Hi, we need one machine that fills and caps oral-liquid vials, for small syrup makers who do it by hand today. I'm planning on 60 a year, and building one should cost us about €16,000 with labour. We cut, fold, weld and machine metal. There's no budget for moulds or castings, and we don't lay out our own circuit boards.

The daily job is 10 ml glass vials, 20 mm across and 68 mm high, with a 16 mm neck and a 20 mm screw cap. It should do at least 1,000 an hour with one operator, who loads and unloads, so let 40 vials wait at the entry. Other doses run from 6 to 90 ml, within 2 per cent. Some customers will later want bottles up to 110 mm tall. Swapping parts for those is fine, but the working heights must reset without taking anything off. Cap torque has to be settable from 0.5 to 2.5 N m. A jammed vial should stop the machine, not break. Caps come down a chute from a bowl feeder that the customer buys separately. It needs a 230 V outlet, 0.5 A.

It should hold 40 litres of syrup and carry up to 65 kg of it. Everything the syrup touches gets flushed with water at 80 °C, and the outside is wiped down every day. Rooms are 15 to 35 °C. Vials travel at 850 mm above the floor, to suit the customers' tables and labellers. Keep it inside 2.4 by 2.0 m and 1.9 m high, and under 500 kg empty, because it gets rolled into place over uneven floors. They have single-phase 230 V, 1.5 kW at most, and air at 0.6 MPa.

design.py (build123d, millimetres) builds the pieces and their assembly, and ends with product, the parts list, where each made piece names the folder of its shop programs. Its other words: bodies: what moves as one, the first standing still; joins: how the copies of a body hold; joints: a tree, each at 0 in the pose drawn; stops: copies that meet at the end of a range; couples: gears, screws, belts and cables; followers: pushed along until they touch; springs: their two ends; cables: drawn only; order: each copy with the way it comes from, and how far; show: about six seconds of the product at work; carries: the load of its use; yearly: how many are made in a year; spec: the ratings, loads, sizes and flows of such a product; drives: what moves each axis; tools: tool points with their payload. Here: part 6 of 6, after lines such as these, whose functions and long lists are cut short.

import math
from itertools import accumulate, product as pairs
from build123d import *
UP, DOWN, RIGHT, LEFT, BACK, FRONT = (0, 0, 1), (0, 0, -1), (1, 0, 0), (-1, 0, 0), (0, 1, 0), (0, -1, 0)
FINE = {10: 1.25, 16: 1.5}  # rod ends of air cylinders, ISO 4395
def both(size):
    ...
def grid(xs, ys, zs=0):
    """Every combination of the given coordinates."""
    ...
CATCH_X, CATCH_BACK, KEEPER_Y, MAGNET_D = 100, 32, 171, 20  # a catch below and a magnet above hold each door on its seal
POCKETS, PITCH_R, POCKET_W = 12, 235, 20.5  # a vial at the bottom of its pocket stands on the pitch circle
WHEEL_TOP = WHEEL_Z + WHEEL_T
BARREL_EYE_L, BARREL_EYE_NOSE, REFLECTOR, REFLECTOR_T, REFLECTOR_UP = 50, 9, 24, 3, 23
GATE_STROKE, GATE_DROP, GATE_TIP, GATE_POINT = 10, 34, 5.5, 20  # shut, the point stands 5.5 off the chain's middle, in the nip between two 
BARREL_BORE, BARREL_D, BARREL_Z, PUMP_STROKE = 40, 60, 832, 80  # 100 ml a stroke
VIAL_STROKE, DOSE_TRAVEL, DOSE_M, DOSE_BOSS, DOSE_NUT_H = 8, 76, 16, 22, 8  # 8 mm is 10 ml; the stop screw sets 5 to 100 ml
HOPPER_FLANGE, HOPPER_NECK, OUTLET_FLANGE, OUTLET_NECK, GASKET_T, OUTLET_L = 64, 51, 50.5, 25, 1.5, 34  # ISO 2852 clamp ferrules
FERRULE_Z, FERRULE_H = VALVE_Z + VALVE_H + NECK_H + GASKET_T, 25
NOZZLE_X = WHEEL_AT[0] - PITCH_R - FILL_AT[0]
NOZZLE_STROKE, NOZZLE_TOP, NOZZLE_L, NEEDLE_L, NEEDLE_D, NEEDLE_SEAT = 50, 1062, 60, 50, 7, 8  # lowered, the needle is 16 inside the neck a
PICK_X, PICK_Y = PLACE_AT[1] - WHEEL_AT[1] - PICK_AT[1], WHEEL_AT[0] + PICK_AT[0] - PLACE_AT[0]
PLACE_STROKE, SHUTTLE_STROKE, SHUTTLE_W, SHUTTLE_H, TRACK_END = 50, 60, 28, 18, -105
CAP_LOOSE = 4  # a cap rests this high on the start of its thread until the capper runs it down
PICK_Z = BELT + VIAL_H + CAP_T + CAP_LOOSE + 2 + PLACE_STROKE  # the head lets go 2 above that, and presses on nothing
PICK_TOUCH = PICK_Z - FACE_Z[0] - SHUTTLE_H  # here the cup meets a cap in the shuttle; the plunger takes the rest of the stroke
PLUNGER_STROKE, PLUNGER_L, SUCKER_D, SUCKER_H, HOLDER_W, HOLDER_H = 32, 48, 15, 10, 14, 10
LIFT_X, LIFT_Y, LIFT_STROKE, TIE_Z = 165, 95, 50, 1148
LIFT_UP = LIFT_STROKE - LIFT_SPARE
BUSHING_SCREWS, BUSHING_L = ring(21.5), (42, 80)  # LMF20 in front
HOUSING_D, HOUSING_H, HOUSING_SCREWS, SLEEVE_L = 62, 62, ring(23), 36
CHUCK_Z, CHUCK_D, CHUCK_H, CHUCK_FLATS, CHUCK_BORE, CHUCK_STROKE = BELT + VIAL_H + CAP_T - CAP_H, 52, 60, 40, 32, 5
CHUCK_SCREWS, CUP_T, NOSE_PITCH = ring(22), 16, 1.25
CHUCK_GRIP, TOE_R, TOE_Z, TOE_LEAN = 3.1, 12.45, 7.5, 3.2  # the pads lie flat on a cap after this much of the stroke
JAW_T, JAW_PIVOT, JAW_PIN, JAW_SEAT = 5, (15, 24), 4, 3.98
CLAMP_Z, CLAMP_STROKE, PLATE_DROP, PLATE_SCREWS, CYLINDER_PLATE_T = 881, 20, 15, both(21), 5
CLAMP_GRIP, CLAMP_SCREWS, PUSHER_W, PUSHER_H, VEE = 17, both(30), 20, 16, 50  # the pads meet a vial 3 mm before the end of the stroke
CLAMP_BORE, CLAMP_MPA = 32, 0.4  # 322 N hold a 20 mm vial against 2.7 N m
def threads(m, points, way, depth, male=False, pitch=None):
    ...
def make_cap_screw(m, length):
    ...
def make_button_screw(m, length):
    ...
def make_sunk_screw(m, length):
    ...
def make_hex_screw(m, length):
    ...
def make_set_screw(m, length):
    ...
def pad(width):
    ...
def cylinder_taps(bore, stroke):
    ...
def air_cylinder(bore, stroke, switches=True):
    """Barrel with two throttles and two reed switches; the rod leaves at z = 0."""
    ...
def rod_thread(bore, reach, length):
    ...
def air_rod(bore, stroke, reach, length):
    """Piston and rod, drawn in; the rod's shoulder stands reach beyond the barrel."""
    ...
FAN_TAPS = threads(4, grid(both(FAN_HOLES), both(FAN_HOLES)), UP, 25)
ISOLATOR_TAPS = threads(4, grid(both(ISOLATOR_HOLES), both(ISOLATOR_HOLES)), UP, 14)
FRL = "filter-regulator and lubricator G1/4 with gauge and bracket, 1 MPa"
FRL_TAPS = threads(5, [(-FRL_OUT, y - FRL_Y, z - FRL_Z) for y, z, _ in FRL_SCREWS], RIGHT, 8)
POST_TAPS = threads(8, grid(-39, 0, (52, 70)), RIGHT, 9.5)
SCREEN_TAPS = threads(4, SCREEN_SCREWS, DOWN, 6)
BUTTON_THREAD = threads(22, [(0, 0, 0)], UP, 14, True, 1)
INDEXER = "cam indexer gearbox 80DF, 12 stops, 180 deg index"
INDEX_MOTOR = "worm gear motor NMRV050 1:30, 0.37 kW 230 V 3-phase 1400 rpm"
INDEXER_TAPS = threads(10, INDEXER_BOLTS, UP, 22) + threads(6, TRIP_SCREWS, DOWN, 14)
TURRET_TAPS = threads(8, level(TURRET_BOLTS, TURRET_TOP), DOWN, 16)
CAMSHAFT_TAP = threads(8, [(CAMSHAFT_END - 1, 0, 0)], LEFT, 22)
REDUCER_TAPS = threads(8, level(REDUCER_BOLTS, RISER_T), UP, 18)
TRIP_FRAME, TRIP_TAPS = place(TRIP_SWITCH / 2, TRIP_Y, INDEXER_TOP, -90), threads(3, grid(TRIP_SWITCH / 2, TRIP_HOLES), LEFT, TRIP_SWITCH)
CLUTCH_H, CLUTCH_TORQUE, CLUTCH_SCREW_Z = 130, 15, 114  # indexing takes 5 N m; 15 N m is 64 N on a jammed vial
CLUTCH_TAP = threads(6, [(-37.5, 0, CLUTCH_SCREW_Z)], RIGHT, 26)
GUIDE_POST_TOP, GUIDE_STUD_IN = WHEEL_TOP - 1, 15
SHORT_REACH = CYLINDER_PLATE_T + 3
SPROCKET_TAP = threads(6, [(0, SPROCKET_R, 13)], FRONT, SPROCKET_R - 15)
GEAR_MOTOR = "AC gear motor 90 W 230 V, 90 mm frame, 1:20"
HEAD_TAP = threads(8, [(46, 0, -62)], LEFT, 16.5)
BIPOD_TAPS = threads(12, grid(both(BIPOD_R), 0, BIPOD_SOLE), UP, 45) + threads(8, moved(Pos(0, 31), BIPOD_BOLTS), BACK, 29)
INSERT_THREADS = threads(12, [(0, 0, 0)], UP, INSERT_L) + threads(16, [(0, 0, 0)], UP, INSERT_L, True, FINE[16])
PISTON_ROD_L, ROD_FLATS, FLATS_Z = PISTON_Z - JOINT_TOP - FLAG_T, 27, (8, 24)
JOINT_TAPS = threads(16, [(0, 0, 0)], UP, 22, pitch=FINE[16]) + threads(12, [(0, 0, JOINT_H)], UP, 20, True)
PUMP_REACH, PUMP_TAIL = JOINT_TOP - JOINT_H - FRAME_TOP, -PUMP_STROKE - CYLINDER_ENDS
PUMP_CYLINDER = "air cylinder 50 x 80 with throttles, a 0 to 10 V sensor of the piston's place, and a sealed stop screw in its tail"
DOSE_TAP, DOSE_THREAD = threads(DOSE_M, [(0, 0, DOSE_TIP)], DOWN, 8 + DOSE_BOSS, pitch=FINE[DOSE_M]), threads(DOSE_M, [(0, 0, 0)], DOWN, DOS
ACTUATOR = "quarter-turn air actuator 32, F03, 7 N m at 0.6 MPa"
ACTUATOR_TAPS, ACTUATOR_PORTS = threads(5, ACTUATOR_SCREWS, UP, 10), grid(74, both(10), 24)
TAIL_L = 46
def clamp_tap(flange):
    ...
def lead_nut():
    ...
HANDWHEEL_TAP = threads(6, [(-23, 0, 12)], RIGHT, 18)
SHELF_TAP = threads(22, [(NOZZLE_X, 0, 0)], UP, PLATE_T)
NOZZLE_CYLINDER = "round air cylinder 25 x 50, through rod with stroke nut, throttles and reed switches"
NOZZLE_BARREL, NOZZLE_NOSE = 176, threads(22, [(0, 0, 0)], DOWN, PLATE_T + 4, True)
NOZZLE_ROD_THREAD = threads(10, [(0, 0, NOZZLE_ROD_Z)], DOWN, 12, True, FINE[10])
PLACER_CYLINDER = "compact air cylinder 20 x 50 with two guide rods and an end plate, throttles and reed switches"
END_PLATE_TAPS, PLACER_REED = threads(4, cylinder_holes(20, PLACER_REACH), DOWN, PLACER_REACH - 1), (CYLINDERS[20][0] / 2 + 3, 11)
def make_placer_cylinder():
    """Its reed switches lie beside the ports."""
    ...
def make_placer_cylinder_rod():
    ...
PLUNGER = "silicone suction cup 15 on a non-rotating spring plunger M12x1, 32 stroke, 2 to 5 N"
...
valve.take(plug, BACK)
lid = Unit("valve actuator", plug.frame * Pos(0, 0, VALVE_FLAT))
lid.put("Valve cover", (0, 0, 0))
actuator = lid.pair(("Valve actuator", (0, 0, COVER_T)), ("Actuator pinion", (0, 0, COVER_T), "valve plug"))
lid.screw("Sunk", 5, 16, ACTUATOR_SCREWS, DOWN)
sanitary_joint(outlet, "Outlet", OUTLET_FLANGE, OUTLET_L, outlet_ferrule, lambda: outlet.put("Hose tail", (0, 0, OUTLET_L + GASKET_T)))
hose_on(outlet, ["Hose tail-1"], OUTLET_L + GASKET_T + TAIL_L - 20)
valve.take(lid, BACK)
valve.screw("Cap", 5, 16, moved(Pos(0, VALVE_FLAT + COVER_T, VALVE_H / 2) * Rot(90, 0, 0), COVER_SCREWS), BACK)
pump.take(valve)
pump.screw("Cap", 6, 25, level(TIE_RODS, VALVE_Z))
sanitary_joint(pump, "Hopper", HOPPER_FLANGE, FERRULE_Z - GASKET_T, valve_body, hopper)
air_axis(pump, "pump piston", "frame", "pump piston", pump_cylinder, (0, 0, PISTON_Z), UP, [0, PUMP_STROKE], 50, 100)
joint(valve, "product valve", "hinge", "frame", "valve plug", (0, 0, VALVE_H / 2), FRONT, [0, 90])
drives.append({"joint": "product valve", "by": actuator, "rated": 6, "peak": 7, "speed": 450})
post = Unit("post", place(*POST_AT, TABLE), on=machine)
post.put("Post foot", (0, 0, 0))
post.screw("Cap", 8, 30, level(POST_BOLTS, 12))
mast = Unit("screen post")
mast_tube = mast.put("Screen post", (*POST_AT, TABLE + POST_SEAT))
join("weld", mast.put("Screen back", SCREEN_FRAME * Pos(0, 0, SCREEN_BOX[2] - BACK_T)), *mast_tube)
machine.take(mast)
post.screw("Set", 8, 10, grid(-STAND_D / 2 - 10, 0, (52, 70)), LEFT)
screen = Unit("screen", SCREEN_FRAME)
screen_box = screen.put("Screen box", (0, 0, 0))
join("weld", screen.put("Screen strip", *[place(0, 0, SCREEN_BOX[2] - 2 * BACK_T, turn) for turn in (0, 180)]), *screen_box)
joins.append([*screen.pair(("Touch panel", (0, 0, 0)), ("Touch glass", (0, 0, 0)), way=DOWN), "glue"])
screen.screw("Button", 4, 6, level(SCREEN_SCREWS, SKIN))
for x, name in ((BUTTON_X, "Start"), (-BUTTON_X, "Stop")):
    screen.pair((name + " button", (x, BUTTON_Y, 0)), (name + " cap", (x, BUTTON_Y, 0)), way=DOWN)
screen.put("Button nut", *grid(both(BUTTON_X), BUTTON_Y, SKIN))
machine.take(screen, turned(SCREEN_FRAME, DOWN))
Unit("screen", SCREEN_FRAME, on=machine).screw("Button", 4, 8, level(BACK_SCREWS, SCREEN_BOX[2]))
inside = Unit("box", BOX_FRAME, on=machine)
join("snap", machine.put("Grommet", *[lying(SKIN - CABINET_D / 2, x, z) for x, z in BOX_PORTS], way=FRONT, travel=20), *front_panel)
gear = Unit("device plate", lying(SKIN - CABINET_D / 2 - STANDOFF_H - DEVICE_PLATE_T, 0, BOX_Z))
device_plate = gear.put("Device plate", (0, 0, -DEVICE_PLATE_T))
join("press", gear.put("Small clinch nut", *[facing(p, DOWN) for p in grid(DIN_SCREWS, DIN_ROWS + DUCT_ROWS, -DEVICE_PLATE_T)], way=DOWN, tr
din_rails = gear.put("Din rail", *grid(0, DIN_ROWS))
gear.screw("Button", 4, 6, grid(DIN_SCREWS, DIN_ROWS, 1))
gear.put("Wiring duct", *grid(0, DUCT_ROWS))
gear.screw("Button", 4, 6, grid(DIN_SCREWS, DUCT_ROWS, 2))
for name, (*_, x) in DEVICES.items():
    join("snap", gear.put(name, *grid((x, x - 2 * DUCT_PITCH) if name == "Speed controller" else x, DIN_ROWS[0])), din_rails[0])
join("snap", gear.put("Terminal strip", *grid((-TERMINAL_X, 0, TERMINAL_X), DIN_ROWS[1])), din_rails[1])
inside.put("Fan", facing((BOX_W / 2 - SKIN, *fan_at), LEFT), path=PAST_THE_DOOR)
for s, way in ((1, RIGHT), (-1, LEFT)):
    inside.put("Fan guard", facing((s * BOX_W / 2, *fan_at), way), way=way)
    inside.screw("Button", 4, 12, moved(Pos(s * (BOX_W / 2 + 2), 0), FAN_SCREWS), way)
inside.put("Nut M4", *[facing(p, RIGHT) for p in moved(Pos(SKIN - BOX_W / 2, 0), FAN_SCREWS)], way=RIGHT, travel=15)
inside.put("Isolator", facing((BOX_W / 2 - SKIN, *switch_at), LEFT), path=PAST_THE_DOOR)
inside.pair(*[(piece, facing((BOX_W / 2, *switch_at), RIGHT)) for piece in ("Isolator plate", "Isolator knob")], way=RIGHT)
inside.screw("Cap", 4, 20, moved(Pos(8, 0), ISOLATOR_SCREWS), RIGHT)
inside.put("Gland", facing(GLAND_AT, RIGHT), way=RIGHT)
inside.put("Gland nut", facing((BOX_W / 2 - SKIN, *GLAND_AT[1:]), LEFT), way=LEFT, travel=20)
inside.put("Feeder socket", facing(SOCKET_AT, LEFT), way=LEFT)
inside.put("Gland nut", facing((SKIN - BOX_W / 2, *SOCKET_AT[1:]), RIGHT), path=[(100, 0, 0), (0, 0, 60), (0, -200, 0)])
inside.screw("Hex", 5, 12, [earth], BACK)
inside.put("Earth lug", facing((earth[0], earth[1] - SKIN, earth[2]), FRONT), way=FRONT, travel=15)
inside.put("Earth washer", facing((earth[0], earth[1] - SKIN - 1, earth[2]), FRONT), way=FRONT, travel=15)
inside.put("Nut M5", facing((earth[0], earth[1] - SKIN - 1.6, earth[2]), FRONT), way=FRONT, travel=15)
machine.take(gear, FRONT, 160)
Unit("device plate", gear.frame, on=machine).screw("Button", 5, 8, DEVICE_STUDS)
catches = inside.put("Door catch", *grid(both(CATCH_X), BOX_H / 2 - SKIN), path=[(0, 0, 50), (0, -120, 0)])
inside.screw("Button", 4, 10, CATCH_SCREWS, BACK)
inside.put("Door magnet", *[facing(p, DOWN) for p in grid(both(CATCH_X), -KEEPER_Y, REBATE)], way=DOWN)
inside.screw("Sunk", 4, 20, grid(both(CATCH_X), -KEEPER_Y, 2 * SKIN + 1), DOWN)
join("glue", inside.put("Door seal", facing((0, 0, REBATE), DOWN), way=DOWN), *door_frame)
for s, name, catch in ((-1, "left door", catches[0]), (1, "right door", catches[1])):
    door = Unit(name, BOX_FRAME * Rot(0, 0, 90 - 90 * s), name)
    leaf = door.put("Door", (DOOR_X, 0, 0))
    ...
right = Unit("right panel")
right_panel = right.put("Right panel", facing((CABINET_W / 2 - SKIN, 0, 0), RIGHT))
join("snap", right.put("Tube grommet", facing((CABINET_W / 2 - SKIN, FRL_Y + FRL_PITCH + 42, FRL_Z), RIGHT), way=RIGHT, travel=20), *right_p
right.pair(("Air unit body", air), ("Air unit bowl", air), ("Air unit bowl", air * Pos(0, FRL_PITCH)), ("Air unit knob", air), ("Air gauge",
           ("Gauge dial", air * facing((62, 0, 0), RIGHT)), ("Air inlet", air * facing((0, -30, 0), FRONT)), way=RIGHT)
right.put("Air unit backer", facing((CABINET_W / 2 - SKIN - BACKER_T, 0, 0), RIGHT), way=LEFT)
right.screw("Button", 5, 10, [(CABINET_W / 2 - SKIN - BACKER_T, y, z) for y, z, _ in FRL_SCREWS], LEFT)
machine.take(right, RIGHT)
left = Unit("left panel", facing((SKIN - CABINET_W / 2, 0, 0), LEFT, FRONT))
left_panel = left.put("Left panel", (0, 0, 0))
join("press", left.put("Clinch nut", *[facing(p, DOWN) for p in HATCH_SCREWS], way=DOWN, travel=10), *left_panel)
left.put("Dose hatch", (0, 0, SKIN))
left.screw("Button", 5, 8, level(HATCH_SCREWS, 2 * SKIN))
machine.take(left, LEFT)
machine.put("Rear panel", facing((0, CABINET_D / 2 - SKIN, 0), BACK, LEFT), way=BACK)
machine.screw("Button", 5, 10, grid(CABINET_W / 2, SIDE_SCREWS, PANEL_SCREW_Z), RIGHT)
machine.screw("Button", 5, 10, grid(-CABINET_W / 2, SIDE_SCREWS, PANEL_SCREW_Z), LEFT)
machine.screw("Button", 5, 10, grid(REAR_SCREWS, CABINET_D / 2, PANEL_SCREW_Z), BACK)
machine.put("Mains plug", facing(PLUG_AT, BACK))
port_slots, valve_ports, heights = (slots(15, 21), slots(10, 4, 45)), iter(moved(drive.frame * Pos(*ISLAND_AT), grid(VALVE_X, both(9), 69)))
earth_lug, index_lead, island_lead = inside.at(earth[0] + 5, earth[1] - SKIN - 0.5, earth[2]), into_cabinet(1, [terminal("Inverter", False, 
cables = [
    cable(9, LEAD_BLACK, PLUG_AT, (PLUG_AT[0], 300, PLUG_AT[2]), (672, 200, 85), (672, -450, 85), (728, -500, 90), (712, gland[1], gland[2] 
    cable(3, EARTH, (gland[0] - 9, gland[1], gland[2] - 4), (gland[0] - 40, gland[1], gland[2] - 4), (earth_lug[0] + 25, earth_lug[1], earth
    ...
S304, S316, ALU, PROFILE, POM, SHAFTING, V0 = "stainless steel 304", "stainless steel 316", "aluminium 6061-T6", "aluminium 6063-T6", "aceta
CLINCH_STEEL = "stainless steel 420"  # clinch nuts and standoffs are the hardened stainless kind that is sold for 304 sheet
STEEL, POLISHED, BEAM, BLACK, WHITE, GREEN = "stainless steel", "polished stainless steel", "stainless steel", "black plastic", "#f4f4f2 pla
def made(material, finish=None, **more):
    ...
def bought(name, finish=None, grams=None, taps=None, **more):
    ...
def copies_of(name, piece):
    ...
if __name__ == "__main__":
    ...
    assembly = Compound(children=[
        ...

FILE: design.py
        *copies_of("Placer cylinder", make_placer_cylinder()),  # Placer cylinder
        *copies_of("Placer cylinder rod", make_placer_cylinder_rod()),  # Placer cylinder rod
        *copies_of("Shuttle cylinder", air_cylinder(16, SHUTTLE_STROKE)),  # Shuttle cylinder
        *copies_of("Shuttle cylinder rod", air_rod(16, SHUTTLE_STROKE, SHORT_REACH, 10)),  # Shuttle cylinder rod
        *copies_of("Lift cylinder", make_lift_cylinder()),  # Lift cylinder
        *copies_of("Lift cylinder rod", air_rod(32, LIFT_STROKE, LIFT_REACH, 30)),  # Lift cylinder rod
        *copies_of("Lift check valve", make_lift_check_valve()),  # Lift check valve
        *copies_of("Capper base", make_capper_base()),  # Capper base
        *copies_of("Rod lock", make_rod_lock()),  # Rod lock
        *copies_of("Capper foot bar", make_capper_foot_bar()),  # Capper foot bar
        *copies_of("Capper screw", make_capper_screw()),  # Capper screw
        *copies_of("Capper nut", lead_nut()),  # Capper nut
        *copies_of("Capper tie", make_capper_tie()),  # Capper tie
        *copies_of("Capper yoke", make_capper_yoke()),  # Capper yoke
        *copies_of("Ball bushing", ball_bushing(BUSHING_L[0])),  # Ball bushing
        *copies_of("Long ball bushing", ball_bushing(BUSHING_L[1])),  # Long ball bushing
        *copies_of("Capper pillar", make_capper_pillar()),  # Capper pillar
        *copies_of("Capper head", make_capper_head()),  # Capper head
        *copies_of("Lift nut", make_lift_nut()),  # Lift nut
        *copies_of("Motor post", make_motor_post()),  # Motor post
        *copies_of("Gearbox plate", make_gearbox_plate()),  # Gearbox plate
        *copies_of("Capper motor", make_capper_motor()),  # Capper motor
        *copies_of("Capper motor shaft", make_capper_motor_shaft()),  # Capper motor shaft
        *copies_of("Slip clutch", make_slip_clutch()),  # Slip clutch
        *copies_of("Spindle housing", make_spindle_housing()),  # Spindle housing
        *copies_of("Air sleeve", make_air_sleeve()),  # Air sleeve
        *copies_of("Seal gland", make_seal_gland()),  # Seal gland
        *copies_of("Spindle", make_spindle()),  # Spindle
        *copies_of("Chuck body", make_chuck_body()),  # Chuck body
        *copies_of("Chuck cup", make_chuck_cup()),  # Chuck cup
        *copies_of("Chuck piston", make_chuck_piston()),  # Chuck piston
        *copies_of("Chuck spring", make_chuck_spring()),  # Chuck spring
        *copies_of("Chuck jaw", make_chuck_jaw()),  # Chuck jaw
        *copies_of("Jaw pad", pad(JAW_T)),  # Jaw pad
        *copies_of("Button screw M4x6", make_button_screw(4, 6)),  # Button screw M4x6
        *copies_of("Button screw M4x8", make_button_screw(4, 8)),  # Button screw M4x8
        *copies_of("Button screw M4x10", make_button_screw(4, 10)),  # Button screw M4x10
        *copies_of("Button screw M4x12", make_button_screw(4, 12)),  # Button screw M4x12
        *copies_of("Button screw M5x8", make_button_screw(5, 8)),  # Button screw M5x8
        *copies_of("Button screw M5x10", make_button_screw(5, 10)),  # Button screw M5x10
        *copies_of("Button screw M5x12", make_button_screw(5, 12)),  # Button screw M5x12
        *copies_of("Button screw M5x16", make_button_screw(5, 16)),  # Button screw M5x16
        *copies_of("Button screw M5x20", make_button_screw(5, 20)),  # Button screw M5x20
        *copies_of("Button screw M8x20", make_button_screw(8, 20)),  # Button screw M8x20
        *copies_of("Button screw M8x30", make_button_screw(8, 30)),  # Button screw M8x30
        *copies_of("Cap screw M3x10", make_cap_screw(3, 10)),  # Cap screw M3x10
        *copies_of("Cap screw M3x50", make_cap_screw(3, 50)),  # Cap screw M3x50
        *copies_of("Cap screw M4x20", make_cap_screw(4, 20)),  # Cap screw M4x20
        *copies_of("Cap screw M4x45", make_cap_screw(4, 45)),  # Cap screw M4x45
        *copies_of("Cap screw M5x16", make_cap_screw(5, 16)),  # Cap screw M5x16
        *copies_of("Cap screw M5x20", make_cap_screw(5, 20)),  # Cap screw M5x20
        *copies_of("Cap screw M5x25", make_cap_screw(5, 25)),  # Cap screw M5x25
        *copies_of("Cap screw M5x40", make_cap_screw(5, 40)),  # Cap screw M5x40
        *copies_of("Cap screw M6x12", make_cap_screw(6, 12)),  # Cap screw M6x12
        *copies_of("Cap screw M6x20", make_cap_screw(6, 20)),  # Cap screw M6x20
        *copies_of("Cap screw M6x25", make_cap_screw(6, 25)),  # Cap screw M6x25
        *copies_of("Cap screw M6x30", make_cap_screw(6, 30)),  # Cap screw M6x30
        *copies_of("Cap screw M6x40", make_cap_screw(6, 40)),  # Cap screw M6x40
        *copies_of("Cap screw M6x50", make_cap_screw(6, 50)),  # Cap screw M6x50
        *copies_of("Cap screw M6x80", make_cap_screw(6, 80)),  # Cap screw M6x80
        *copies_of("Cap screw M8x20", make_cap_screw(8, 20)),  # Cap screw M8x20
        *copies_of("Cap screw M8x25", make_cap_screw(8, 25)),  # Cap screw M8x25
        *copies_of("Cap screw M8x30", make_cap_screw(8, 30)),  # Cap screw M8x30
        *copies_of("Cap screw M8x40", make_cap_screw(8, 40)),  # Cap screw M8x40
        *copies_of("Cap screw M8x45", make_cap_screw(8, 45)),  # Cap screw M8x45
        *copies_of("Cap screw M8x50", make_cap_screw(8, 50)),  # Cap screw M8x50
        *copies_of("Cap screw M8x100", make_cap_screw(8, 100)),  # Cap screw M8x100
        *copies_of("Cap screw M10x25", make_cap_screw(10, 25)),  # Cap screw M10x25
        *copies_of("Hex screw M5x12", make_hex_screw(5, 12)),  # Hex screw M5x12
        *copies_of("Hex screw M6x20", make_hex_screw(6, 20)),  # Hex screw M6x20
        *copies_of("Hex screw M8x12", make_hex_screw(8, 12)),  # Hex screw M8x12
        *copies_of("Hex screw M8x20", make_hex_screw(8, 20)),  # Hex screw M8x20
        *copies_of("Hex screw M8x55", make_hex_screw(8, 55)),  # Hex screw M8x55
        *copies_of("Set screw M5x5", make_set_screw(5, 5)),  # Set screw M5x5
        *copies_of("Set screw M5x6", make_set_screw(5, 6)),  # Set screw M5x6
        *copies_of("Set screw M5x20", make_set_screw(5, 20)),  # Set screw M5x20
        *copies_of("Set screw M6x8", make_set_screw(6, 8)),  # Set screw M6x8
        *copies_of("Set screw M6x12", make_set_screw(6, 12)),  # Set screw M6x12
        *copies_of("Set screw M6x16", make_set_screw(6, 16)),  # Set screw M6x16
        *copies_of("Set screw M6x20", make_set_screw(6, 20)),  # Set screw M6x20
        *copies_of("Set screw M8x10", make_set_screw(8, 10)),  # Set screw M8x10
        *copies_of("Sunk screw M4x10", make_sunk_screw(4, 10)),  # Sunk screw M4x10
        *copies_of("Sunk screw M4x12", make_sunk_screw(4, 12)),  # Sunk screw M4x12
        *copies_of("Sunk screw M4x16", make_sunk_screw(4, 16)),  # Sunk screw M4x16
        *copies_of("Sunk screw M4x20", make_sunk_screw(4, 20)),  # Sunk screw M4x20
        *copies_of("Sunk screw M4x25", make_sunk_screw(4, 25)),  # Sunk screw M4x25
        *copies_of("Sunk screw M5x10", make_sunk_screw(5, 10)),  # Sunk screw M5x10
        *copies_of("Sunk screw M5x16", make_sunk_screw(5, 16)),  # Sunk screw M5x16
        *copies_of("Sunk screw M5x25", make_sunk_screw(5, 25)),  # Sunk screw M5x25
        *copies_of("Sunk screw M6x25", make_sunk_screw(6, 25)),  # Sunk screw M6x25
        *copies_of("Sunk screw M6x30", make_sunk_screw(6, 30)),  # Sunk screw M6x30
        *copies_of("Sunk screw M8x25", make_sunk_screw(8, 25)),  # Sunk screw M8x25
        *copies_of("Sunk screw M8x30", make_sunk_screw(8, 30)),  # Sunk screw M8x30
    ])

SCREW_STANDARDS = {"Cap": "ISO4762", "Button": "ISO7380", "Sunk": "ISO10642", "Hex": "ISO4017", "Set": "ISO4026"}
pieces = {
    "Nut M4": bought("ISO4032 M4"),
    "Lock nut M8": bought("ISO7040 M8", STEEL),
    "Nut M12": bought("ISO4032 M12"),
    "Nut M16": bought("ISO4032 M16", STEEL, material=S304),
    "Switch nut": bought("ISO4035 M12x1"),
    "Gland nut": bought("ISO4035 M16x1.5"),
    "Thumb nut": bought("DIN466 M6"),
    "Dose nut": bought(PUMP_CYLINDER, STEEL, 18, threads(DOSE_M, [(0, 0, 0)], UP, DOSE_NUT_H, pitch=FINE[DOSE_M])),
    "Guide stud": bought("ROD M6x35"),
    "Guide washer": bought("wide washer 6.4 x 18 x 1.6, stainless", STEEL, 2.8, material=S304),
    "Dose screw": bought(PUMP_CYLINDER, STEEL, 290, DOSE_THREAD),
    "Jaw pin": bought("ISO2338 4x20"),
    "Wheel pin": bought("ISO2338 8x28"),
    "Table dowel": bought("ISO2338 6x24"),
    "Earth washer": bought("toothed lock washer DIN 6798 A 5.3", "zinc steel", 0.25),
    "Washer M8": bought("ISO7089 M8"),
    "End washer": bought("shaft end washer 8.4 x 34 x 3, stainless", STEEL, 20),
    "Inner ring 6001": bought("BEARING 6001"),
    "Outer ring 6001": bought("BEARING 6001"),
    "Inner ring 6002": bought("BEARING 6002"),
    "Outer ring 6002": bought("BEARING 6002"),
    "Inner ring 6205": bought("BEARING 6205"),
    "Outer ring 6205": bought("BEARING 6205"),
    "Piston ring": bought("ORING 34.4x3.1", material="rubber EPDM"),
    "Barrel ring": bought("ORING 45x3", material="silicone"),
    "Plug ring": bought("ORING 31x3", material="rubber EPDM"),
    "Spindle ring": bought("PTFE rotary lip seal 20 x 26 x 4 in a steel case, 10 bar, runs dry", "dark grey plastic", 3, material="PTFE"),
    "Chuck piston ring": bought("ORING 28.4x2", material="rubber NBR"),
    "Chuck cup ring": bought("ORING 33x2", material="rubber NBR"),
    "Ring spring": bought("rubber ring spring, cord 3, stretched from 34 to 38", "black rubber", 1, material="rubber NBR"),
    "Long sill": made(S304),
    "Short sill": made(S304),
    "Long rail": made(S304),
    "Short rail": made(S304),
    "Corner post": made(S304),
    "Cross angle": made(S304),
    "Foot plate": made(S304),
    "Top gusset": made(S304),
    "Corner cover": made(S304),
    "Left panel": made(S304),
    "Dose hatch": made(S304),
    "Right panel": made(S304),
    "Air unit backer": made(S304),
    "Rear panel": made(S304),
    "Front panel": made(S304),
    "Table plate": made(ALU),
    "Table cover": made(S304, POLISHED),
    "Table rim": made("acrylic", GREEN),
    "Table bush": made("ABS", BLACK),
    "Foot pad": bought("levelling foot M16, 82 mm", "#4a4a4a plastic", 110),
    "Foot stem": bought("levelling foot M16, 82 mm", STEEL, 180, threads(16, [(0, 0, 36)], UP, 99, True)),
    "Stand pad": bought("levelling foot M12, 62 mm", "#4a4a4a plastic", 60),
    "Stand stem": bought("levelling foot M12, 62 mm", STEEL, 75, threads(12, [(0, 0, 36)], UP, 81, True)),
    "Castor fork": bought("heavy swivel castor, nylon wheel 65 x 36, 250 kg", "zinc steel", 520),
    "Castor wheel": bought("heavy swivel castor, nylon wheel 65 x 36, 250 kg", BLACK, 160),
    "Electrical box": made(S304),
    "Door frame": made(S304),
    "Door seal": bought("closed-cell EPDM sponge strip 8 x 6, soft, self-adhesive, joined to a frame", "black rubber", 20, material="foam"),
    "Meeting strip": made(S304),
    "Meeting seal": bought("closed-cell EPDM sponge strip 8 x 6, soft, self-adhesive, 362 long", "black rubber", 2.5, material="foam"),
    "Door magnet": bought("pot magnet 20 x 16 with countersunk hole, 40 N", "nickel", 34),
    "Door": made(S304),
    "Door keeper": made("stainless steel 430"),
    "Door catch": bought("magnetic door catch, 40 N, with safety switch 24 V", WHITE, 55, threads(4, grid(both(12), 0, CATCH_BACK), FRONT, 10), material="ABS"),
    "Door pull": bought("recessed snap-in door pull 112 x 32", "light grey plastic", 14, material="ABS"),
    "Hinge fixed leaf": bought("surface hinge 48 x 45, black zinc", "black paint", 38),
    "Hinge door leaf": bought("surface hinge 48 x 45, black zinc", "black paint", 32),
    "Rivet nut": bought("rivet nut M5, flush head, stainless", STEEL, 1.5, threads(5, [(0, 0, 0)], UP, 11), material=S304),
    "Earth stud": bought("weld stud M5 x 12, stainless", STEEL, 2, threads(5, [(0, 0, 1)], UP, 11, True), material=S304),
    "Clinch nut": bought("CLINCH M5", STEEL, material=CLINCH_STEEL),
    "Small clinch nut": bought("CLINCH M4", STEEL, material=CLINCH_STEEL),

    "Standoff": bought("STANDOFF M5x10", STEEL, material=CLINCH_STEEL),
    "Nut M5": bought("ISO4032 M5"),
    "Earth lug": bought("ring terminal M5 for 2.5 mm2", "brass", 0.5),
    "Fan": bought("axial fan 80 x 25, 24 V 2 W", BLACK, 90, FAN_TAPS, material="PBT-GF30 V0"),
    "Fan guard": bought("wire finger guard 80 mm", "dark grey paint", 22),
    "Isolator": bought("main isolator 2-pole 230 V 20 A, switch body", "grey plastic", 130, ISOLATOR_TAPS, material="PA6-GF30 V0"),
    "Isolator plate": bought("isolator handle, red on yellow, 72 mm", "#f0cd1e plastic", 45, material="PC V0"),
    "Isolator knob": bought("isolator handle, red on yellow, 72 mm", "#9c2418 plastic", 25, material="PC V0"),
    "Gland": bought("GLAND M16", WHITE),
    "Feeder socket": bought("panel socket 230 V 6 A, two poles and earth, M16, IP67", BLACK, 15, threads(16, [(0, 0, 0)], DOWN, 11, True, FINE[16]), material="PA6-GF30 V0"),
    "Mains plug": bought("mains plug 230 V 10 A with earth pin", BLACK, 40, material="PVC"),
    "Grommet": bought("rubber grommet 40 for a 50 hole", "black rubber", 6, material="rubber EPDM"),
    "Tube grommet": bought("rubber grommet 8.5 for a 14 hole", "black rubber", 1, material="rubber EPDM"),
    "Device plate": made("galvanised steel DX51D", "zinc steel"),
    "Din rail": bought("top-hat rail EN 60715 35 x 7.5", "zinc steel", 320),
    "Wiring duct": bought("slotted wiring duct 30 x 50", "grey plastic", 260, material="PVC"),
    "Breaker": bought("RCBO 2-pole C10, 30 mA type F, 230 V", WHITE, 220, material=V0),
    "Contactor": bought("contactor 230 V 12 A, coil 24 V", "grey plastic", 340, material=V0),
    "Inverter": bought("inverter 0.4 kW, 230 V 1-phase in, 2.5 A out", "dark grey plastic", 900, material=V0),
    "Speed controller": bought("AC motor speed controller 230 V 120 W, with run input", "dark grey plastic", 260, material=V0),
    "Capper driver": bought("brushless motor driver 230 V 100 W, 2 A peak", BLACK, 450, material=V0),
    "Power supply": bought("power supply 230 V to 24 V 5 A", "aluminium", 600),
    "Safety relay": bought("safety relay 24 V, two channels", "yellow plastic", 190, material=V0),
    "PLC": bought("PLC 24 V, 32 inputs, 2 analogue inputs, 16 outputs", "light grey plastic", 650, material=V0),
    "Relay bank": bought("relay module 24 V, 16 channels", "green plastic", 420, material=V0),
    "Terminal strip": bought("terminal blocks 2.5 mm2, 30 ways, with earth terminals", "grey plastic", 240, material=V0),
    "Air unit body": bought(FRL, "grey paint", 520, FRL_TAPS),
    "Air unit bowl": bought(FRL, BLACK, 90, material="PC"),
    "Air unit knob": bought(FRL, BLACK, 40, material=POM),
    "Air gauge": bought(FRL, BLACK, 70),
    "Gauge dial": bought(FRL, WHITE, 3),
    "Air inlet": bought(FRL, "#2a62c9 plastic", 20),
    "Screen box": made(S304),
    "Screen strip": made(S304),
    "Screen back": made(S304),
    "Screen post": made(S304, POLISHED),
    "Post foot": bought("tube base for 60 mm tube, glass-filled nylon", BLACK, 330, POST_TAPS, material="PA6-GF30"),
    "Touch panel": bought("touch panel 7 inch, 24 V 8 W", "#55565a plastic", 560, SCREEN_TAPS, material=V0),
    "Touch glass": bought("touch panel 7 inch, 24 V 8 W", "#7b7d8a paint", 40, material="glass"),
    "Start cap": bought("push button 22 mm, green, 24 V 2 NO", "#19c79a plastic", 6, material="PC"),
    "Stop cap": bought("emergency stop 22 mm, 40 mm head, 24 V 2 NC", "#d0302a plastic", 14, material="PC"),
    "Start button": bought("push button 22 mm, green, 24 V 2 NO", "chrome", 45, BUTTON_THREAD),
    "Stop button": bought("emergency stop 22 mm, 40 mm head, 24 V 2 NC", "chrome", 55, BUTTON_THREAD),
    "Button nut": bought("ring nut M22x1", BLACK, 3, threads(22, [(0, 0, 0)], UP, 6, pitch=1)),
    "Drive plate": made("mild steel S235", "grey paint"),
    "Reducer riser": made(ALU),
    "Indexer housing": bought(INDEXER, "#3d6a8c paint", 24000, INDEXER_TAPS, material="cast iron"),
    "Indexer turret": bought(INDEXER, STEEL, 5000, TURRET_TAPS),
    "Indexer camshaft": bought(INDEXER, STEEL, 3000, CAMSHAFT_TAP),
    "Index motor": bought(INDEX_MOTOR, "#3d6a8c paint", 9800, REDUCER_TAPS),
    "Index worm wheel": bought(INDEX_MOTOR, STEEL, 900),
    "Timing cam": made("mild steel S235", "zinc steel"),
    "Switch bracket": made(S304),
    "Trip bracket": made(S304),
    "Trip switch": bought("inductive switch 8 x 8 x 59, flush, side face, 24 V PNP, 2 mm", "nickel", 20, TRIP_TAPS),
    "Timing switch": bought("inductive switch M12, 24 V PNP, 4 mm", "nickel", 30, threads(12, [(0, 0, 0)], UP, 50, True, 1)),
    "Valve island": bought("valve island, ten 5/2 valves 24 V 2.5 W, with dump valve, vacuum ejector and two sealed regulators, preset to 0.6 MPa for the pump and 0.4 MPa for the vial clamp", "aluminium", 2500),
    "Overload clutch": bought(f"ball-detent overload clutch {CLUTCH_TORQUE} N m, single position, with switch ring and bellows coupling, bore 25", "blackened steel", 2400, CLUTCH_TAP),
    "Wheel shaft": made(S304),
    "Key": bought("parallel key DIN 6885 A 8 x 7 x 36", STEEL, 15),
    "Wheel column": made(ALU),
    "Bearing cap": made(ALU),
    "Wheel hub": made(ALU),
    "Star wheel": made(POM, WHITE),
    "Cover disc": made(S304, POLISHED),
    "Slide plate": made(S304),
    "Outer guide": made(POM, WHITE),
    "Guide post": made(S304, threads=threads(6, [(0, 0, GUIDE_POST_TOP)], DOWN, 18)),
    "Guide spacer": made(S304),
    "Photo eye": bought("photo-eye 24 V PNP, diffuse, 30 mm", "#2c2c3c plastic", 20, material="ABS"),
    "Glass eye": bought("photo-eye M12 for clear glass, retro-reflective, coaxial, with teach-in, 24 V PNP, 0 to 1 m", "#2c2c3c plastic", 20, threads(12, [(0, 0, 0)], UP, BARREL_EYE_L, True, 1)),
    "Reflector": bought("fine-prism reflector 24 x 24, self-adhesive", "#d9d9de plastic", 2, material="acrylic"),
    "Eye bracket": made(S304),
    "Lane bracket": made(S304),
    "Stripper": made(POM, WHITE),
    "Stripper mount": made(ALU),
    "Shuttle plate": made(S304),
    "Clamp plate": made(S304),
    "Gate plate": made(S304, "dark grey steel"),
    "Clamp pusher": made(ALU, threads=threads(10, [(0, 0, 0)], RIGHT, 13, pitch=FINE[10])),
    "Gate pin": made(POM, WHITE),
    "Clamp pad": bought("polyurethane strip 14 x 1.5, 90 Shore A, cut to 9", "#c98a2b rubber", 0.2, material="TPU"),
    "Eye spacer": bought("spacer sleeve 3.2 x 7 x 20", BLACK, 0.8, material="PA6"),
    "Gate cylinder": bought("compact air cylinder 16 x 10 with throttles and reed switches", "aluminium", 80, cylinder_taps(16, GATE_STROKE)),
    "Gate cylinder rod": bought("compact air cylinder 16 x 10 with throttles and reed switches", "chrome", 18, rod_thread(16, SHORT_REACH, 10)),
    "Clamp cylinder": bought("compact air cylinder 32 x 20 with throttles and reed switches", "aluminium", 240, cylinder_taps(CLAMP_BORE, CLAMP_STROKE)),
    "Clamp cylinder rod": bought("compact air cylinder 32 x 20 with throttles and reed switches", "chrome", 85, rod_thread(CLAMP_BORE, SHORT_REACH, 10)),
    "Vial": bought("oral liquid vial 10 ml, 20 x 68", "clear", 14, material="glass", prop=True),
    "Vial cap": bought("screw cap 16 mm", "#f2ece6 plastic", 1.5, material="PP", prop=True),
    "Infeed side": made(S304, BEAM),
    "Outfeed side": made(S304, BEAM),
    "Upper spacer": made(ALU),
    "Lower spacer": made(S304),
    "Return roller": made(POM, BLACK),
    "Beam saddle": made(ALU),
    "Return shoe": made("HDPE", WHITE),
    "Beam leg": made(S304, POLISHED),
    "Leg plate": made(ALU),
    "Infeed strip carrier": made(PROFILE),
    "Outfeed strip carrier": made(PROFILE),
    "Infeed wear strip": made("HDPE", WHITE),
    "Outfeed wear strip": made("HDPE", WHITE),
    "Infeed chain": bought("acetal slat chain, 25.4 pitch, 82.6 wide, 83 links", "#4b5350 plastic", 1750, material=POM),
    "Outfeed chain": bought("acetal slat chain, 25.4 pitch, 82.6 wide, 103 links", "#4b5350 plastic", 2150, material=POM),
    "Sprocket": bought("slat chain sprocket, 9 teeth, 25.4 pitch, bore 25 with keyway", BLACK, 140, SPROCKET_TAP, material="PA6-GF30"),
    "Drive shaft": made(S304),
    "Bearing flange": made(ALU),
    "Motor plate": made(ALU),
    "Conveyor motor": bought(GEAR_MOTOR, "#3c3d42 paint", 4300),
    "Conveyor motor shaft": bought(GEAR_MOTOR, STEEL, 125),
    "Idler shaft": made(S304),
    "Idler": made(POM, WHITE),
    "Idler sleeve": made(S304),
    "Take up plate": made(S304, POLISHED),
    "Beam end": made(S304, BEAM),
    "Dead plate": made(S304, POLISHED),
    "Sprocket guard": made(S304, BEAM),
    "Infeed rail": made(PROFILE),
    "Outfeed rail": made(PROFILE),
    "Outfeed near rail": made(PROFILE),
    "Infeed rail face": made("HDPE", GREEN),
    "Outfeed rail face": made("HDPE", GREEN),
    "Outfeed near rail face": made("HDPE", GREEN),
    "Rail block": made(ALU, "#2a2a2c aluminium"),
    "Rail rod": made(S304, POLISHED),
    "Rod clamp base": bought("two-part side guide clamp for a 10 mm rod, base", BLACK, 14, material="PA6-GF30"),
    "Rod clamp": bought("two-part side guide clamp for a 10 mm rod, cap", BLACK, 11, material="PA6-GF30"),
    "Stand tube": made(S304, POLISHED),
    "Stand head": bought("conveyor support head for 60 mm tube, glass-filled nylon", BLACK, 420, HEAD_TAP, material="PA6-GF30"),
    "Bipod": bought("conveyor bipod base for 60 mm tube, glass-filled nylon", "#26262a plastic", 1100, BIPOD_TAPS, material="PA6-GF30"),
    "Cage rod": made(S304, POLISHED),
    "Tie rod": made(S304, POLISHED),
    "Cage plate": made(ALU),
    "Valve flange": made(S304),
    "Pump barrel": made(S316, POLISHED),
    "Pump piston": made("PTFE", WHITE, threads=threads(16, [(0, 0, 0)], UP, 29, pitch=FINE[16])),
    "Piston insert": bought("threaded insert M12 in M16x1.5, 26 long, 316", STEEL, 16, INSERT_THREADS, material=S316),
    "Piston rod": made(S316, "dark grey steel", threads=threads(12, [(0, 0, PISTON_ROD_L + 3.5)], UP, 20.5, True)),
    "Dose flag": made(ALU, "#55565a aluminium"),
    "Stroke switch": bought("photo-eye 24 V PNP, background suppression set to 58 mm, with band clamp for a 22 mm rod", "#2c2c3c plastic", 18, material="ABS"),
    "Rod collar": made("ABS", BLACK),
    "Floating joint": bought("floating rod joint M16x1.5 to M12", "blackened steel", 250, JOINT_TAPS),
    "Pump cylinder": bought(PUMP_CYLINDER, "aluminium", 1150, cylinder_taps(50, PUMP_STROKE) + DOSE_TAP),
    "Pump cylinder rod": bought(PUMP_CYLINDER, "chrome", 490, rod_thread(50, PUMP_REACH, 20)),
    "Valve body": made(S316, POLISHED),
    "Valve plug": made(S316, "chrome"),
    "Valve cover": made(S316),
    "Valve actuator": bought(ACTUATOR, "aluminium", 520, ACTUATOR_TAPS),
    "Actuator pinion": bought(ACTUATOR, STEEL, 90),
    "Outlet ferrule": made(S316, POLISHED),
    "Hose tail": made(S316, POLISHED),
    "Hopper clamp": bought("sanitary clamp 64, half", POLISHED, 110, clamp_tap(HOPPER_FLANGE), material=S304),
    "Outlet clamp": bought("sanitary clamp 50.5, half", POLISHED, 90, clamp_tap(OUTLET_FLANGE), material=S304),
    "Hopper gasket": bought("clamp gasket 2 inch", WHITE, 3, material="silicone"),
    "Outlet gasket": bought("clamp gasket 50.5 x 14", WHITE, 4, material="silicone"),
    "Hose end": bought("braided silicone hose 8 x 12, 10 bar, its end on a barb", "#6d9bd8 plastic", 1.5, material="silicone"),
    "Hose link": bought("braided silicone hose 8 x 12, 10 bar, 40 long", "#6d9bd8 plastic", 3, material="silicone"),
    "Hose clip": bought("ear clip 13.3, stainless", STEEL, 1.5, material=S304),
    "Clamp wing screw": bought("wing screw M6 x 22, stainless", POLISHED, 18, threads(6, [(0, 0, 0)], DOWN, 22, True)),
    "Lock screw": bought("wing screw M8 x 30 with brass tip", BLACK, 28, threads(8, [(0, 0, 0)], DOWN, 30, True)),
    "Hopper ferrule": made(S316, POLISHED),
    "Hopper cone": made(S316, POLISHED),
    "Hopper wall": made(S316, POLISHED),
    "Hopper rim": made(S316, POLISHED),
    "Fill rod": made(SHAFTING, "chrome"),
    "Placer rod": made(SHAFTING, "chrome"),
    "Capper rod": made(SHAFTING, "chrome"),
    "Column base": made(ALU),
    "Fill top": made(ALU),
    "Placer top": made(ALU),
    "Screw bush": bought("flanged bronze bush 12 x 16 x 12", "bronze", 12, material="sintered bronze"),
    "Rod bush": bought("bronze bush 20 x 26 x 30", "bronze", 48, material="sintered bronze"),
    "Carriage block": made(ALU),
    "Fill screw": bought("lead screw Tr20x4, 447 long, machined ends, with bronze nut", STEEL, 850),
    "Fill nut": bought("lead screw Tr20x4, 447 long, machined ends, with bronze nut", "bronze", 270),
    "Placer screw": bought("lead screw Tr20x4, 527 long, machined ends, with bronze nut", STEEL, 1030),
    "Placer nut": bought("lead screw Tr20x4, 527 long, machined ends, with bronze nut", "bronze", 270),
    "Stop collar": made(S304),
    "Screw collar": made(ALU),
    "Handwheel": bought("disc handwheel 106 with handle, bore 12", "#1c1c1e plastic", 240, HANDWHEEL_TAP, material="bakelite"),
    "Splash guard": made(S304),
    "Nozzle arm": made(ALU),
    "Nozzle riser": made(ALU),
    "Nozzle shelf": made(ALU, threads=SHELF_TAP),
    "Nozzle cylinder": bought(NOZZLE_CYLINDER, STEEL, 290, NOZZLE_NOSE),
    "Nozzle cylinder rod": bought(NOZZLE_CYLINDER, STEEL, 330, NOZZLE_ROD_THREAD),
    "Nozzle": made(S316, POLISHED, threads=threads(10, [(0, 0, 0)], DOWN, 14, pitch=FINE[10])),
    "Needle": made(S316, POLISHED),
    "Nozzle barb": made(S316, POLISHED),
    "Drip valve": bought("anti-drip check valve, opens at 0.3 bar, 316, barbs for 8 mm hose", POLISHED, 38, material=S316),
    "Face plate": made(ALU),
    "Face spacer": made(ALU),
    "Carriage cheek": made(ALU),
    "Placer shelf": made(ALU),
    "Cap track": made(ALU),
    "Cap shuttle": made(POM, WHITE),
    "Magazine block": made(ALU),
    "Magazine tube": made(S304, POLISHED),
    "Pick head": made(ALU),
    "Plunger bush": bought(PLUNGER, "nickel", 25, threads(12, [(0, 0, 0)], UP, PLUNGER_L, True, 1)),
    "Plunger": bought(PLUNGER, STEEL, 28, PLUNGER_PORT),
    "Suction cup": bought(PLUNGER, WHITE, 1, material="silicone"),
    "Vacuum fitting": bought("push-in fitting M5, 6 mm tube", BLACK, 5, fitting_thread(0)),
    "Chuck fitting": bought("push-in fitting M5, long neck, 6 mm tube", BLACK, 7, fitting_thread(HOUSING_D / 2 - 16)),
    "Placer cylinder": bought(PLACER_CYLINDER, "aluminium", 210, cylinder_taps(20, PLACE_STROKE)),
    "Placer cylinder rod": bought(PLACER_CYLINDER, "chrome", 95, END_PLATE_TAPS),
    "Shuttle cylinder": bought("compact air cylinder 16 x 60 with throttles and reed switches", "aluminium", 160, cylinder_taps(16, SHUTTLE_STROKE)),
    "Shuttle cylinder rod": bought("compact air cylinder 16 x 60 with throttles and reed switches", "chrome", 30, rod_thread(16, SHORT_REACH, 10)),
    "Lift cylinder": bought("compact air cylinder 32 x 50 with reed switches and a throttle on its upper port", "aluminium", 350, cylinder_taps(32, LIFT_STROKE) + LIFT_PORT),
    "Lift cylinder rod": bought("compact air cylinder 32 x 50 with reed switches and a throttle on its upper port", "chrome", 130, rod_thread(32, LIFT_REACH, 30)),
    "Lift check valve": bought("pilot-operated check valve G1/8 with two-way throttle, 6 mm tubes", "nickel", 40, CHECK_THREAD),
    "Capper base": made(ALU),
    "Rod lock": made(ALU),
    "Capper foot bar": made(ALU),
    "Capper screw": bought("lead screw Tr20x4, 272 long, machined end, with bronze nut", STEEL, 480),
    "Capper nut": bought("lead screw Tr20x4, 272 long, machined end, with bronze nut", "bronze", 270),
    "Capper tie": made(ALU),
    "Capper yoke": made(ALU),
    "Ball bushing": bought("flanged ball bushing LMF20UU", STEEL, 180),
    "Long ball bushing": bought("long flanged ball bushing LMF20LUU, two ball cages", STEEL, 260),
    "Capper pillar": made(ALU),
    "Capper head": made(ALU),
    "Lift nut": made(S304, "blackened steel", threads=threads(10, [(0, 0, 0)], DOWN, 22, pitch=FINE[10])),
    "Motor post": made(S304),
    "Gearbox plate": made(ALU),
    "Capper motor": bought(CAPPER_MOTOR, "dark grey paint", 1900, GEARBOX_TAPS),
    "Capper motor shaft": bought(CAPPER_MOTOR, STEEL, 120),
    "Slip clutch": bought("magnetic slip clutch 0.5 to 2.5 N m, bores 12 and 14", "aluminium", 620, SLIP_TAPS),
    "Spindle housing": made(ALU),
    "Air sleeve": made("phosphor bronze", "bronze"),
    "Seal gland": made("phosphor bronze", "bronze"),
    "Spindle": made("stainless steel 420", POLISHED, threads=threads(12, [(0, 0, SPINDLE_NOSE - 2.5)], DOWN, 12.5, True, NOSE_PITCH)),
    "Chuck body": made(ALU),
    "Chuck cup": made(S304, POLISHED, threads=threads(12, [(0, 0, CHUCK_H)], UP, CUP_T, pitch=NOSE_PITCH)),
    "Chuck piston": made("stainless steel 420"),
    "Chuck spring": made("stainless spring steel 301"),
    "Chuck jaw": made("stainless steel 420"),
    "Jaw pad": bought("ribbed polyurethane strip 5 x 1.5, 90 Shore A, cut to 9", "#c98a2b rubber", 0.1, material="TPU"),
}

pieces |= {name: bought(f"{SCREW_STANDARDS[name.split()[0]]} {name.split()[-1]}", STEEL) for name in places if name not in pieces}
for name, piece in pieces.items():
    if "bought" not in piece:
        piece["folder"] = name.lower().replace(" ", "_")


def show():
    drawn, touch = PUMP_STROKE - VIAL_STROKE, {"cap placer": PICK_TOUCH, "plunger": 0}
    beats = [(0.8, {"capper lift": LIFT_UP, "pump piston": PUMP_STROKE, "gate": GATE_STROKE}), (0.4, {name: drawn * DEGREES_PER_MM for name in ("dose stop", "dose lock")})]
    for k in (1, 2):
        beats += [(0.65, {"star wheel": 360 / POCKETS * (k - 1), "pump piston": drawn, "cap shuttle": SHUTTLE_STROKE}),
                  (0.11, touch | {"nozzle lift": PICK_TOUCH, "vial clamp": CLAMP_GRIP, "gate": 0}),
                  (0.2, {"cap placer": PLACE_STROKE, "plunger": PLACE_STROKE - PICK_TOUCH, "nozzle lift": NOZZLE_STROKE, "product valve": 90}),
                  (0.18, touch | {"capper lift": LIFT_UP / 2}),
                  (0.15, {"cap placer": 0, "capper lift": CAP_LOOSE}),
                  (0.3, {"cap shuttle": 0, "chuck": CHUCK_GRIP}),
                  (0.6, {"pump piston": PUMP_STROKE, "cap placer": PLACE_STROKE, "capper spindle": 1080 * k}),
                  (0.2, {"chuck": 0, "product valve": 0, "vial clamp": 0, "gate": GATE_STROKE}),
                  (0.35, {"nozzle lift": 0, "cap placer": 0, "capper lift": LIFT_UP})]
    clock = accumulate(seconds for seconds, _ in beats)
    return [{"move": move | {"infeed": round(300 * t), "outfeed": round(300 * t)}, "seconds": seconds} for (seconds, move), t in zip(beats, clock)]


product = {
    "name": "Oral liquid filling and capping machine",
    "yearly": 60,
    "pieces": pieces,
    "bodies": bodies,
    "joins": joins,
    "joints": joints,
    "drives": drives,
    "couples": couples,
    "stops": stops,
    "followers": followers,
    "springs": [{"copy": chuck_spring[0], "from": ["spindle", chuck.at(0, 0, CHUCK_FLOOR)], "to": ["chuck piston", chuck.at(0, 0, SPRING_TOP)]}],
    "tools": [{"on": "Star wheel-1", "at": wheel.at(-PITCH_R, 0, WHEEL_TOP), "payload_kg": 2.5}, {"on": chuck_cup[0], "at": chuck.at(0, 0, 0), "payload_kg": 0.25},
              {"on": "Suction cup-1", "at": placer.at(PICK_X, PICK_Y, PICK_Z), "payload_kg": 0.02}, {"on": "Needle-1", "at": filler.at(NOZZLE_X, 0, NOZZLE_TOP - NOZZLE_L - NEEDLE_L), "payload_kg": 0.1}],
    "cables": cables,
    "order": machine.steps,
    "show": show(),
    "carries": [{"on": ["Hopper cone-1"], "newtons": 640}],  # 65 kg of syrup
    "spec": {
        "grams": 450000,
        "volts": 230, "watts": 1500,
        "loads": [{"in": "Pump barrel-1", "bar": 9.4}, {"joint": "star wheel", "newton_metres": 80}, {"joint": "capper spindle", "newton_metres": 2.5}],
        "flows": [{"of": "water", "bar": 0.1, "in": pump.at(0, 0, FERRULE_Z - 10), "out": valve.at(0, 0, 5), "open": {"product valve": 0}, "shut": {"product valve": 90}, "bore": 12},
                  {"of": "water", "bar": 9.4, "in": valve.at(0, 0, 5), "out": outlet.at(0, 0, OUTLET_L + TAIL_L), "open": {"product valve": 90}, "shut": {"product valve": 0}, "bore": 5}],
    },
}
